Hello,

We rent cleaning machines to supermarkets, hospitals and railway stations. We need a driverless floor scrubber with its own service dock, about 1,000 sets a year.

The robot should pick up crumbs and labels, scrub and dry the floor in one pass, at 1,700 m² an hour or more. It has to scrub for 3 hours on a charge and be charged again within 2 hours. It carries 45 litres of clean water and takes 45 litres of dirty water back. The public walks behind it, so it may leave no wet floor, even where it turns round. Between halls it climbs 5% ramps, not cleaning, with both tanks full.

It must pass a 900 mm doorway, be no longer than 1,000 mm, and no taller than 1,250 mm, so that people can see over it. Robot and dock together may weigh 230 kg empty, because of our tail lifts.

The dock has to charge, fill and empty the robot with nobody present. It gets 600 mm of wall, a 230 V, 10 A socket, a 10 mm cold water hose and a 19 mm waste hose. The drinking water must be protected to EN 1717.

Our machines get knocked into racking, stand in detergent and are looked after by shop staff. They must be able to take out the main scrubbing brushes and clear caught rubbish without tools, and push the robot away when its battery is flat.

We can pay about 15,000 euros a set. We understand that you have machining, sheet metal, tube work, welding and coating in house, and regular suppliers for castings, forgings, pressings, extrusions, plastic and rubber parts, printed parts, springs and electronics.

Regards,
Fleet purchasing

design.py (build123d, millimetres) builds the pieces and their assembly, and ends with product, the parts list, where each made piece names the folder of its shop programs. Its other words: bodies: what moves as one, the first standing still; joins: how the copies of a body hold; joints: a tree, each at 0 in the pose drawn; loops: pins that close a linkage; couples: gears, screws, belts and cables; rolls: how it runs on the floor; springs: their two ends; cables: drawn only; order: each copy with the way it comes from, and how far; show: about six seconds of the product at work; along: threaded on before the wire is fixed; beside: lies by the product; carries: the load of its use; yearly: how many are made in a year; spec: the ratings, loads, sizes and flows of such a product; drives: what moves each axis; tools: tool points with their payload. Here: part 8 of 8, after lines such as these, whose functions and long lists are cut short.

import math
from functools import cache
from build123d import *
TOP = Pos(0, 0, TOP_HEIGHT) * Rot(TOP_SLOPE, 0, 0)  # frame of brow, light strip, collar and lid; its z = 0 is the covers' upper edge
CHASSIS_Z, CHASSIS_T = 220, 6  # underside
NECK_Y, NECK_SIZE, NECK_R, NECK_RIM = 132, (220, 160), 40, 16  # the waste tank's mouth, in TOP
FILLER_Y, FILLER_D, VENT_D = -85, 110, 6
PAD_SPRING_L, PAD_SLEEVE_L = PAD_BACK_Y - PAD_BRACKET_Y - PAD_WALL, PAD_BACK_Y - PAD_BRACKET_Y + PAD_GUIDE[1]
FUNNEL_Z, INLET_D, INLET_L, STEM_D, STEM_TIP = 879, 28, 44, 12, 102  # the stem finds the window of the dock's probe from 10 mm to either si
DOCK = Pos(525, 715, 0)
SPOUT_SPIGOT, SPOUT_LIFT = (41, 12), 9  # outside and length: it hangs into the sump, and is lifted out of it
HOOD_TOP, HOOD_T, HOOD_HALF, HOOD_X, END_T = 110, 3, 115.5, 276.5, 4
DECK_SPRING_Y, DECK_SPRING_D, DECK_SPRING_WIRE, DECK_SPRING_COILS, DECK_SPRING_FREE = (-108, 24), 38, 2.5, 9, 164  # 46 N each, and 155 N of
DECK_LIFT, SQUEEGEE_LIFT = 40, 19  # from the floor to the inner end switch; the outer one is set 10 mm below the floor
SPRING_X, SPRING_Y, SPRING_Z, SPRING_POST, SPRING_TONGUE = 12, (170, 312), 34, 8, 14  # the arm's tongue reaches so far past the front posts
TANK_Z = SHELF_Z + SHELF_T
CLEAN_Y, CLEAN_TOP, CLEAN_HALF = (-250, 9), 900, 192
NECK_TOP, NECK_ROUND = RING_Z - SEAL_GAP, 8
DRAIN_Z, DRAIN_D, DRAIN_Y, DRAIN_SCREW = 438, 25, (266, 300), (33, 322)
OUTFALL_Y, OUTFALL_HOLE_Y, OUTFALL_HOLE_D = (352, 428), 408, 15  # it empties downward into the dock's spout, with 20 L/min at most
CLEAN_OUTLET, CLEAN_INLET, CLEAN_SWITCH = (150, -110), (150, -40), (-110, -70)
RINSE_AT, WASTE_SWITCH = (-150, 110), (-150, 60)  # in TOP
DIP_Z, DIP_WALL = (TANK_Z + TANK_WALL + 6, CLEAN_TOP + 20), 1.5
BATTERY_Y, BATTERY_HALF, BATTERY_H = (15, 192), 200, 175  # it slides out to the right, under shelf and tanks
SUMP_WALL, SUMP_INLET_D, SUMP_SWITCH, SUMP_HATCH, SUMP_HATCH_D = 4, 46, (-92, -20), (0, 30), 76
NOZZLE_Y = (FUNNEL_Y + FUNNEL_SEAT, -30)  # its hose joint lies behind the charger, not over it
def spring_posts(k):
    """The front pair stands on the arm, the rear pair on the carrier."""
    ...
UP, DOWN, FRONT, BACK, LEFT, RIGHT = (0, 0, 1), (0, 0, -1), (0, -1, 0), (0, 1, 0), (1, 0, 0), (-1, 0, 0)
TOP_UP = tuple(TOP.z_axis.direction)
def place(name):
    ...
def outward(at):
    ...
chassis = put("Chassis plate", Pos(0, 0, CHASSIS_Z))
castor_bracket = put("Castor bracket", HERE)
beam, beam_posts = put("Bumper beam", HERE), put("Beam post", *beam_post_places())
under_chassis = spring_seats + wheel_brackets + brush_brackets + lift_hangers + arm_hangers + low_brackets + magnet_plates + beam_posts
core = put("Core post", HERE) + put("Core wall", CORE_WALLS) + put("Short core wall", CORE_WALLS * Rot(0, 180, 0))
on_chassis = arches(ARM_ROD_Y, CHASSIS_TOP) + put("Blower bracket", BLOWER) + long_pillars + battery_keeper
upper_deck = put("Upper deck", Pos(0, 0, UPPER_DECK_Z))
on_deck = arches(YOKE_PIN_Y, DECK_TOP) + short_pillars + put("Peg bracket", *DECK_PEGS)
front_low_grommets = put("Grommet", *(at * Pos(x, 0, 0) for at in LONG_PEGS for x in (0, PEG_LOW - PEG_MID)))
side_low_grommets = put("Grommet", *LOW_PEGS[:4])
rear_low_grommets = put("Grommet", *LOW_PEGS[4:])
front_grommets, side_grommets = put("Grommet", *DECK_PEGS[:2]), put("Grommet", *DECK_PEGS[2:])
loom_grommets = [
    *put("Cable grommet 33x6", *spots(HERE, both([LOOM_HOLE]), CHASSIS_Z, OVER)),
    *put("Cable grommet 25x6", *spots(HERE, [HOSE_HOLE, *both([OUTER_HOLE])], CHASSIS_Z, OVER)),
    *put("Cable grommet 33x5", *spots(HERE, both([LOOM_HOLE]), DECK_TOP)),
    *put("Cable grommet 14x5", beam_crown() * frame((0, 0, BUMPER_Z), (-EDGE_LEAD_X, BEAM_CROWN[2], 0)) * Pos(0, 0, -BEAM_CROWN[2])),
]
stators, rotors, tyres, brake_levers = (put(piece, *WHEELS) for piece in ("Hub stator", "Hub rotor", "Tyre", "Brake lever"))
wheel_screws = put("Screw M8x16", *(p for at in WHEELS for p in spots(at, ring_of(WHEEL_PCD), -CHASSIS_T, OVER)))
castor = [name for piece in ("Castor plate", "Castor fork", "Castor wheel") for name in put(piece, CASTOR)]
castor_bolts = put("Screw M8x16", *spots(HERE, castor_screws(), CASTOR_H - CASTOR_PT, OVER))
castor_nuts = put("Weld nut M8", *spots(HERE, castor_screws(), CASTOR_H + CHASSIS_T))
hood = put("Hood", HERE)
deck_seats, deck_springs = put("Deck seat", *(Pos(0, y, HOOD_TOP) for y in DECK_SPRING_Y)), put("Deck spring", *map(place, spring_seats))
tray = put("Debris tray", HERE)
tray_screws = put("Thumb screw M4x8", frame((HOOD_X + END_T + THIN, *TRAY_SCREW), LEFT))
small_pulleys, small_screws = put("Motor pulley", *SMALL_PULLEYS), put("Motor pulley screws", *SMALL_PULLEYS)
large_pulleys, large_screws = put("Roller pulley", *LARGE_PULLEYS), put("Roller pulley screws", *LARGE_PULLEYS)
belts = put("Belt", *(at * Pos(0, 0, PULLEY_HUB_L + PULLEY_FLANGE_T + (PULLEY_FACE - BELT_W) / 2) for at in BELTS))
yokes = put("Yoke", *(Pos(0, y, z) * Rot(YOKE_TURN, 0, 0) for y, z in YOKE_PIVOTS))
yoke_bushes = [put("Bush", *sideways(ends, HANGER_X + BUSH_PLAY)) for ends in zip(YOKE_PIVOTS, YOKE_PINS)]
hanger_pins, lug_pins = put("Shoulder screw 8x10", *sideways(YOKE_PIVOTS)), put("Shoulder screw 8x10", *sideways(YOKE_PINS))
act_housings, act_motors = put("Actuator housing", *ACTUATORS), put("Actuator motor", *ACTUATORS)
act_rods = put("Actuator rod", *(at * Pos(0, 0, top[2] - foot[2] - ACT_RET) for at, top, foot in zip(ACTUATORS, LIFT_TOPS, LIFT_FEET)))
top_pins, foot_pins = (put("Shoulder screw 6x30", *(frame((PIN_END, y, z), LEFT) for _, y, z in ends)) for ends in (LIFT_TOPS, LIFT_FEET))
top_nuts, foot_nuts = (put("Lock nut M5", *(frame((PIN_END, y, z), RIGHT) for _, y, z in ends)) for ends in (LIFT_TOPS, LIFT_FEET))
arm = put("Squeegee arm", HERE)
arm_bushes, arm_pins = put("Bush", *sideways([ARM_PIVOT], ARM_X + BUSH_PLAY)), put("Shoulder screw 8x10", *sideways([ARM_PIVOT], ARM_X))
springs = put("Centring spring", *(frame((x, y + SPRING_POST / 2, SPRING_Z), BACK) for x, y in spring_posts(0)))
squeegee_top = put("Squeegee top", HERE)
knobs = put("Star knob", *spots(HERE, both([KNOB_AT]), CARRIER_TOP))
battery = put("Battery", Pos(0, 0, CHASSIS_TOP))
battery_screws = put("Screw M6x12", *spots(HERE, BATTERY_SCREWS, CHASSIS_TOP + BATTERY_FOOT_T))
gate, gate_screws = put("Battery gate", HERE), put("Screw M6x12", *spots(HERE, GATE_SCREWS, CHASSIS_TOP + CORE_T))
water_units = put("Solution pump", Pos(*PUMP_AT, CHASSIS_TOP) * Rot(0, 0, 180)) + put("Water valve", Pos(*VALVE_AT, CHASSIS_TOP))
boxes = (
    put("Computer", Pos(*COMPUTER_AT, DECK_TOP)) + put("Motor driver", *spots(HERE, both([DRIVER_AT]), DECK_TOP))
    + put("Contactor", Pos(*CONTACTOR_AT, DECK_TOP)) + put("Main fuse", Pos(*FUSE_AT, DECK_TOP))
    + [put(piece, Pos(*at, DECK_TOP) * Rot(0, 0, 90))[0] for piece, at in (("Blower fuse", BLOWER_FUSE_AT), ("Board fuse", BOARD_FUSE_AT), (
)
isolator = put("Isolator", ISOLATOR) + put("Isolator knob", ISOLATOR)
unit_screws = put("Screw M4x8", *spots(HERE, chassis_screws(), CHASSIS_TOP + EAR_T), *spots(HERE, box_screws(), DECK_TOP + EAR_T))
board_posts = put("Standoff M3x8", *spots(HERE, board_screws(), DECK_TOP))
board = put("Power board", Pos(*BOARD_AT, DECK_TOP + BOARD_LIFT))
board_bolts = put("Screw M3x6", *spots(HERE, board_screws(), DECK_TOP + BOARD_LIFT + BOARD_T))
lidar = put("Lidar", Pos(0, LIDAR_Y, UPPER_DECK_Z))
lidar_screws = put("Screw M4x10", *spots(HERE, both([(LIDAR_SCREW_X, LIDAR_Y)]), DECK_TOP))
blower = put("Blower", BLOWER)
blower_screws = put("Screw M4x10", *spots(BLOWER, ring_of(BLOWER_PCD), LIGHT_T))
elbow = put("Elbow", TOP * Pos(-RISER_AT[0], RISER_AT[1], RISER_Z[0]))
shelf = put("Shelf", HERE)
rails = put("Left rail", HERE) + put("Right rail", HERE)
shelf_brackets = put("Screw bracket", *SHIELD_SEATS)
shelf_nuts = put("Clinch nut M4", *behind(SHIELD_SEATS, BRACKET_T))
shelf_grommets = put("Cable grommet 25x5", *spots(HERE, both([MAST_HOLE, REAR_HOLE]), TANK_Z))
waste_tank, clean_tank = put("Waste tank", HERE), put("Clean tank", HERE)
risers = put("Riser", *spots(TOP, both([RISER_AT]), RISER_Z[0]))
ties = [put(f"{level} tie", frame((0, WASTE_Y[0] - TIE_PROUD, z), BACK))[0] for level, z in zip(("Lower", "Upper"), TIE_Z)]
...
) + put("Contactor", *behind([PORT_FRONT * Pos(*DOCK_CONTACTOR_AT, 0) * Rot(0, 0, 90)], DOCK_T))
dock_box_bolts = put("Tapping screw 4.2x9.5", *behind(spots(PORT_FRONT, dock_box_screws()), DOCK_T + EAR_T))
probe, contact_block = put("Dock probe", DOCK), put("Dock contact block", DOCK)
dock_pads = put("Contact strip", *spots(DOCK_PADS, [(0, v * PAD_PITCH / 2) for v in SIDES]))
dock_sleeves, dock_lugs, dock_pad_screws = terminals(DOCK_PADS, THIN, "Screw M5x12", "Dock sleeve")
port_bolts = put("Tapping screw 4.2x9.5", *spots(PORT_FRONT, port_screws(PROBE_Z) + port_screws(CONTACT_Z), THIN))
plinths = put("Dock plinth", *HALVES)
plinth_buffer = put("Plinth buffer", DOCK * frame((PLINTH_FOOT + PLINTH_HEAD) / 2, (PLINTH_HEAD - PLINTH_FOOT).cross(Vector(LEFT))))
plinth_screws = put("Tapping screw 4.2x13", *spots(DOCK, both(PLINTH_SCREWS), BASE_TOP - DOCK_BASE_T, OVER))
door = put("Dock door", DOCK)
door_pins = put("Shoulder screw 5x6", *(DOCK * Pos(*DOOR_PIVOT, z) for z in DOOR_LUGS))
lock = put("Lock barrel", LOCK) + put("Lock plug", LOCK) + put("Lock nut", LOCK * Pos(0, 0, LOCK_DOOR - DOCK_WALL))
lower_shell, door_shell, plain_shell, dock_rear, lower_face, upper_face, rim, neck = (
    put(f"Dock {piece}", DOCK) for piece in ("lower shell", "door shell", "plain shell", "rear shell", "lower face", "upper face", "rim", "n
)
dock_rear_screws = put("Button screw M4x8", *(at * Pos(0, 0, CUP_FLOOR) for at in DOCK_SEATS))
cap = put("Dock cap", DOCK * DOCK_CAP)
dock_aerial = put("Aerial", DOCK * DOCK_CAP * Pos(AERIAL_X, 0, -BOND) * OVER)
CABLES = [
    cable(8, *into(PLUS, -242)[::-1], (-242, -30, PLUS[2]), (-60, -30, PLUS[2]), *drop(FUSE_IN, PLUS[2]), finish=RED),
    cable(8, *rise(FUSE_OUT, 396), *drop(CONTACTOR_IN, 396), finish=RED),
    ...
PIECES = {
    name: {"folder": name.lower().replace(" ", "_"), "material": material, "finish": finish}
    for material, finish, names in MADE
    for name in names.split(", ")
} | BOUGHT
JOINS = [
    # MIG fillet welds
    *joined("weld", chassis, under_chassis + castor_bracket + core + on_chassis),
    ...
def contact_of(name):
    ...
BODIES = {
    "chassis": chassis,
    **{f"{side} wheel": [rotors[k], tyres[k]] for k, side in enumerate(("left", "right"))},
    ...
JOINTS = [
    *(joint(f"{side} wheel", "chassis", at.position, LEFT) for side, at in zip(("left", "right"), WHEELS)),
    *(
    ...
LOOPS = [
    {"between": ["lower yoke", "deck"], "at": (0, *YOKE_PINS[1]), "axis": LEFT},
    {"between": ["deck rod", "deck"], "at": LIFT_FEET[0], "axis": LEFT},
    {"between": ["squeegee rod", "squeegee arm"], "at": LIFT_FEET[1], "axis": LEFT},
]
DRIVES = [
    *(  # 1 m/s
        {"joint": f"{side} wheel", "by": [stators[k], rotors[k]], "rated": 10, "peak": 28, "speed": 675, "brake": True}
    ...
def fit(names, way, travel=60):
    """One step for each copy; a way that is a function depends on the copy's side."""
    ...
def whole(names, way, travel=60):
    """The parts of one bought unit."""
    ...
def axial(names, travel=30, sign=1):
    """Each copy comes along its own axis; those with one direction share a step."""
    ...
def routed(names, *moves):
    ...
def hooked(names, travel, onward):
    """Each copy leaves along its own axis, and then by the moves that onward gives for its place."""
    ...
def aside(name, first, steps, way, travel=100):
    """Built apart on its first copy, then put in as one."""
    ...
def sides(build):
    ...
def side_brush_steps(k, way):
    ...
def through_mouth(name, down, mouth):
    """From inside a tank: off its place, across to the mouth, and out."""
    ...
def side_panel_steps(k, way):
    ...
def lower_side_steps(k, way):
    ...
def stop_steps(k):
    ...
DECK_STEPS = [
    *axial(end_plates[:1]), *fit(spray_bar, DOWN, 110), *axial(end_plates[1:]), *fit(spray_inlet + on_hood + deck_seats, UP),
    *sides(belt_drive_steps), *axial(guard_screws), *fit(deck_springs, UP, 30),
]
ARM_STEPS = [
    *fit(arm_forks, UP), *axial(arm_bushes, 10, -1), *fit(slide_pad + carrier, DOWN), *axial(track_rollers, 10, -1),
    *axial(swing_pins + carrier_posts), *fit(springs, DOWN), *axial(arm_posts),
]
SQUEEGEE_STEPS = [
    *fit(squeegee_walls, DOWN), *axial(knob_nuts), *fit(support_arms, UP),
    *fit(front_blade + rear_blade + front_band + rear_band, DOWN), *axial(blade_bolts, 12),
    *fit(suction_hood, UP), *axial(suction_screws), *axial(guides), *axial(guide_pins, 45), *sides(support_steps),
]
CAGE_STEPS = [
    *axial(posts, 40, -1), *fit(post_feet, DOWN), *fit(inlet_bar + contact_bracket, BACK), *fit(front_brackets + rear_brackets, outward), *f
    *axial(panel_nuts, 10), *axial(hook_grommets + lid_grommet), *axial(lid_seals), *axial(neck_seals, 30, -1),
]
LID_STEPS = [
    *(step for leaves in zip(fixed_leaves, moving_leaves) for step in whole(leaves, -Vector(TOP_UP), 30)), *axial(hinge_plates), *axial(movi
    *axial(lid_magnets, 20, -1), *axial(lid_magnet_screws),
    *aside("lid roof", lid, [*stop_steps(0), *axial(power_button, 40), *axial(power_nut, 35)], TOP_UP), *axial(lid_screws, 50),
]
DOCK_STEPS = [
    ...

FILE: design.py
    {
        "group": "sump",
        "steps": [
            {"put": sump}, *axial(sump_tails), *through_mouth(sump_switch[0], 16, (DOCK * Pos(*SUMP_HATCH)).position), *axial(sump_nut + sump_plug),
        ],
    },
    *routed(["@sump"], (0, 0, 32), (0, 75, 0), (0, 0, 28), (0, 230, 0)),
    *routed(spout, (0, 0, SPOUT_LIFT), (0, 300, 0)), *axial(spout_screws), *axial(dock_boxes), *axial(dock_box_bolts),
    *axial(nozzle_mount),
    *aside(
        "nozzle", nozzle,
        [*whole([nozzle_collars[0], collar_sets[0]], FRONT, 190), *aside("funnel", funnel, fit(o_rings, BACK, 30), FRONT, 40), *axial(funnel_screw)],
        FRONT, 150,
    ),
    *whole([nozzle_collars[1], collar_sets[1]], BACK, 130), *axial(nozzle_barb),
    *aside("contact block", contact_block, [*axial(dock_pads), *axial(dock_sleeves), *axial(dock_lugs), *axial(dock_pad_screws)], FRONT),
    *fit(probe, FRONT, 200), *axial(port_bolts),
    *fit(plinths[:1], FRONT, 170), *fit(plinths[1:], BACK, 170), *axial(plinth_screws), *fit(plinth_buffer, FRONT, 20),
    {"group": "door", "steps": [{"put": door}, *fit(lock[:1], LEFT), *fit(lock[:0:-1], RIGHT, 30)]},
    {"put": ["@door"], "from": UP, "travel": 20},
    *hooked(door_pins, 16, lambda at: [(-17, 0, 0), (0, 100, 0)]),
    *aside("lower front of the dock", lower_shell, fit(lower_face, FRONT), FRONT, 200), *fit(door_shell + plain_shell + upper_face, FRONT, 200),
    *fit(dock_rear, BACK, 200), *axial(dock_rear_screws),
    *(
        step
        for stud, base, jam in zip(foot_studs[4:], foot_bases[4:], pad_jams)
        for step in aside(stud.lower(), [stud, base], fit([jam], FRONT, 50), BACK, 60)
    ),
    *fit(rim + neck, UP), *aside("cap", cap, [*stop_steps(1), *axial(dock_aerial)], UP),
]
ORDER = [
    {"put": chassis}, *aside("castor bracket", castor_bracket, axial(castor_nuts), DOWN), *fit(under_chassis, DOWN), *fit(beam, FRONT, 200),
    *fit(core + on_chassis + upper_deck + on_deck, UP),
    *axial(front_low_grommets + side_low_grommets + rear_low_grommets + front_grommets + side_grommets + loom_grommets),
    *sides(lambda k, way: routed([stators[k], rotors[k], tyres[k], brake_levers[k]], (16 * way[0], 0, 0), (0, 0, -150))), *axial(wheel_screws),
    *(
        step
        for k in range(2)
        for step in [*aside(f"yoke {k + 1}", [yokes[k]], axial(yoke_bushes[k], 10, -1), DOWN), *axial(hanger_pins[2 * k : 2 * k + 2])]
    ),
    *(step for parts in zip(act_housings, act_motors, act_rods) for step in whole(parts, DOWN, 200)), *axial(top_pins, 45), *axial(top_nuts, 12),
    *aside("deck", hood, DECK_STEPS, DOWN, 200), *hooked(lug_pins, 22, lambda at: [(0, 150, 0), (0, 0, -200)]),
    *aside("arm", arm, ARM_STEPS, DOWN, 150), *axial(arm_pins, 22), *axial(foot_pins, 45), *axial(foot_nuts, 12),
    *aside("squeegee", squeegee_top, SQUEEGEE_STEPS, BACK), *axial(knobs),
    *whole(castor, DOWN), *hooked(castor_bolts, 17, lambda at: [(30 * outward(at)[0], 0, 0), (0, 0, -150)]),  # the fork is swung aside for the driver
    *sides(side_brush_steps),
    *fit(lidar, FRONT), *axial(lidar_screws), *fit(water_units + boxes, UP), *whole(isolator, UP),
    *axial(unit_screws), *axial(board_posts), *fit(board, UP),
    *axial(board_bolts),
    *fit(blower, UP, 180), *axial(blower_screws), *fit(elbow, LEFT, 25),
    *aside(
        "shelf", shelf,
        [
            *fit(rails[:1], LEFT), *fit(rails[1:], RIGHT), *fit(shelf_brackets[:2], UP), *fit(shelf_brackets[2:], DOWN),
            *axial(shelf_nuts + shelf_grommets, 10),
        ],
        UP,
    ),
    *aside(
        "waste tank", waste_tank,
        [
            *axial(ties, 300), *axial(risers, 620), *axial(drain_stub + rinse_nozzle + drain_elbows[1:], 45), *through_mouth(rinse_nut[0], 38, (TOP * Pos(0, RINSE_AT[1])).position),
            *through_mouth(waste_switch[0], 18, (TOP * Pos(0, RINSE_AT[1])).position), *axial(waste_nut),
            *aside("float", float_valve + float_ball, axial(air_filter, 80, -1), TOP_UP, 140), *aside("basket", basket, axial(return_bend, 60), TOP_UP, 110),
        ],
        TOP_UP,
    ),
    *aside(
        "clean tank", clean_tank,
        [
            *axial(fill_tail), *axial(dip_tube, 500), *through_mouth(tank_switch[0], 18, (TOP * Pos(0, FILLER_Y, NECK_TOP)).position),
            *axial(switch_nut), *axial(drain_elbows[:1] + hose_clips), *axial(drain_plugs, 50),
        ],
        UP,
    ),

    *aside("cage", top_plate, CAGE_STEPS, UP, 650), *hooked(cage_screws[:2], 28, lambda at: [(0, -150, 0)]), *axial(cage_screws[2:]),
    *fit(drain_valve, BACK), *axial(drain_screws + outfall), *axial(fill_inlet), *axial(inlet_screws),
    *aside("contacts", contact_carrier, [*axial(pad_springs), *axial(robot_pads), *axial(pad_sleeves), *axial(pad_lugs), *axial(pad_screws, 40)], BACK),
    *axial(carrier_screws),
    *aside("front", front_shell, [*fit(bezel, FRONT), *fit(cameras, BACK), *axial(camera_screws), *axial(speaker, 20, -1)], FRONT, 150),
    *hooked(front_screws, 15, lambda at: [(150 * outward(at)[0], 0, 0)]),
    # the battery is changed from here: behind the right covers, the strip and the rear shell, with tanks, cage and looms in place
    *fit(battery, RIGHT, 2 * BATTERY_HALF + 160), *axial(battery_screws), *fit(gate, RIGHT, 120), *axial(gate_screws),
    *fit(strips[:1], LEFT), *fit(strips[1:], RIGHT), *axial(strip_screws),
    *fit(rear_shell, BACK, 300), *axial(rear_screws),
    *aside("rear panel", rear_panel, [*axial(display), *axial(rear_camera, 20, -1), *axial(aerial)], BACK, 150), *axial(panel_screws),
    *fit(lower_rear, BACK),
    *aside("nose", lower_front, fit(contact_edge + bumper, FRONT), FRONT, 220),
    *fit(brow, FRONT, 150), *aside("collar", collar, fit(led_tape, FRONT, 150), TOP_UP), *axial(collar_screws), *fit(light_strip, FRONT, 150),
    *aside("lid", lid_tray, LID_STEPS, TOP_UP), *axial(fixed_screws),
    # last, what comes off for service: the side panels over the electrics, and the lower side covers over tray, rollers and isolator
    *sides(side_panel_steps), *fit(tray, LEFT, 2 * HOOD_X + 80), *axial(tray_screws), *sides(lower_side_steps),
    *aside("dock", dock_base, DOCK_STEPS, UP),
]


product = {
    "name": "Driverless floor scrubber with service dock",
    "yearly": 1000,
    "pieces": PIECES,
    "bodies": BODIES,
    "joins": JOINS,
    "joints": JOINTS,
    "loops": LOOPS,
    "couples": [
        {"follows": f"{end} roller motor", "drive": f"{end} roller", "between": [small_pulleys[k], large_pulleys[k]], "belt": belts[k]}
        for k, end in enumerate(("front", "rear"))
    ],
    "springs": [
        *(
            {"copy": name, "from": ["squeegee arm", tuple(place(name).position)], "to": ["squeegee", (x, y - SPRING_POST / 2, SPRING_Z)]}
            for name, (x, y) in zip(springs, spring_posts(1))
        ),
        *({"copy": name, "from": ["chassis", (0, y, CHASSIS_Z)], "to": ["deck", (0, y, HOOD_TOP)]} for name, y in zip(deck_springs, DECK_SPRING_Y)),
        *(
            {
                "copy": name, "from": ["chassis", tuple(place(name).position)],
                "to": [contact_of(name), tuple((place(name) * Pos(0, 0, PAD_SPRING_L)).position)],
            }
            for name in pad_springs
        ),
    ],
    "drives": DRIVES,
    "tools": [{"on": shelf[0], "at": (0, 0, TANK_Z), "payload_kg": 90}],  # both tanks full
    "rolls": {"along": FRONT, "wheels": [["left wheel", tyres[0]], ["right wheel", tyres[1]], ["castor wheel", castor[2]]]},
    "beside": dock_base,  # the dock is a machine of its own, on its own feet and bolted to the floor
    "cables": CABLES,
    "order": ORDER,
    "carries": [{"on": shelf, "newtons": 900}],
    "show": [
        {"move": {"deck lift": DECK_LIFT, "squeegee lift": SQUEEGEE_LIFT, "lid": 60}, "seconds": 1},
        {"move": {"deck lift": 0, "squeegee lift": 0, "lid": 0}, "light": True, "seconds": 1},
        {"move": {"roll": 700, "left brush": 1300, "right brush": 1300, "front roller": 2900, "rear roller": 2900}, "seconds": 3, "steady": True},
        {"move": {"deck lift": DECK_LIFT, "squeegee lift": SQUEEGEE_LIFT}, "seconds": 1},
    ],
    "spec": {
        "grams": 200000,
        "volts": 24,
        "watts": 640,
        "run_hours": 3,
        "flows": [
            {"of": "water", "bar": 0, "in": (*CLEAN_INLET, CLEAN_TOP + 14), "out": (*CLEAN_OUTLET, DIP_Z[1] - 4), "bore": 5},
            {
                "of": "water", "bar": 3, "in": tuple((NOZZLE * Pos(0, 0, -19)).position),
                "out": tuple((DOCK * Pos(0, NOZZLE_Y[0] + 2, FUNNEL_Z)).position), "bore": 5,
            },
            {
                "of": "water", "bar": 0, "in": tuple((TOP * Pos(0, NECK_Y, -100)).position), "out": (0, OUTFALL_HOLE_Y, DRAIN_Z - DRAIN_D / 2 + 2),
                "bore": 14,
            },
        ],
    },
}
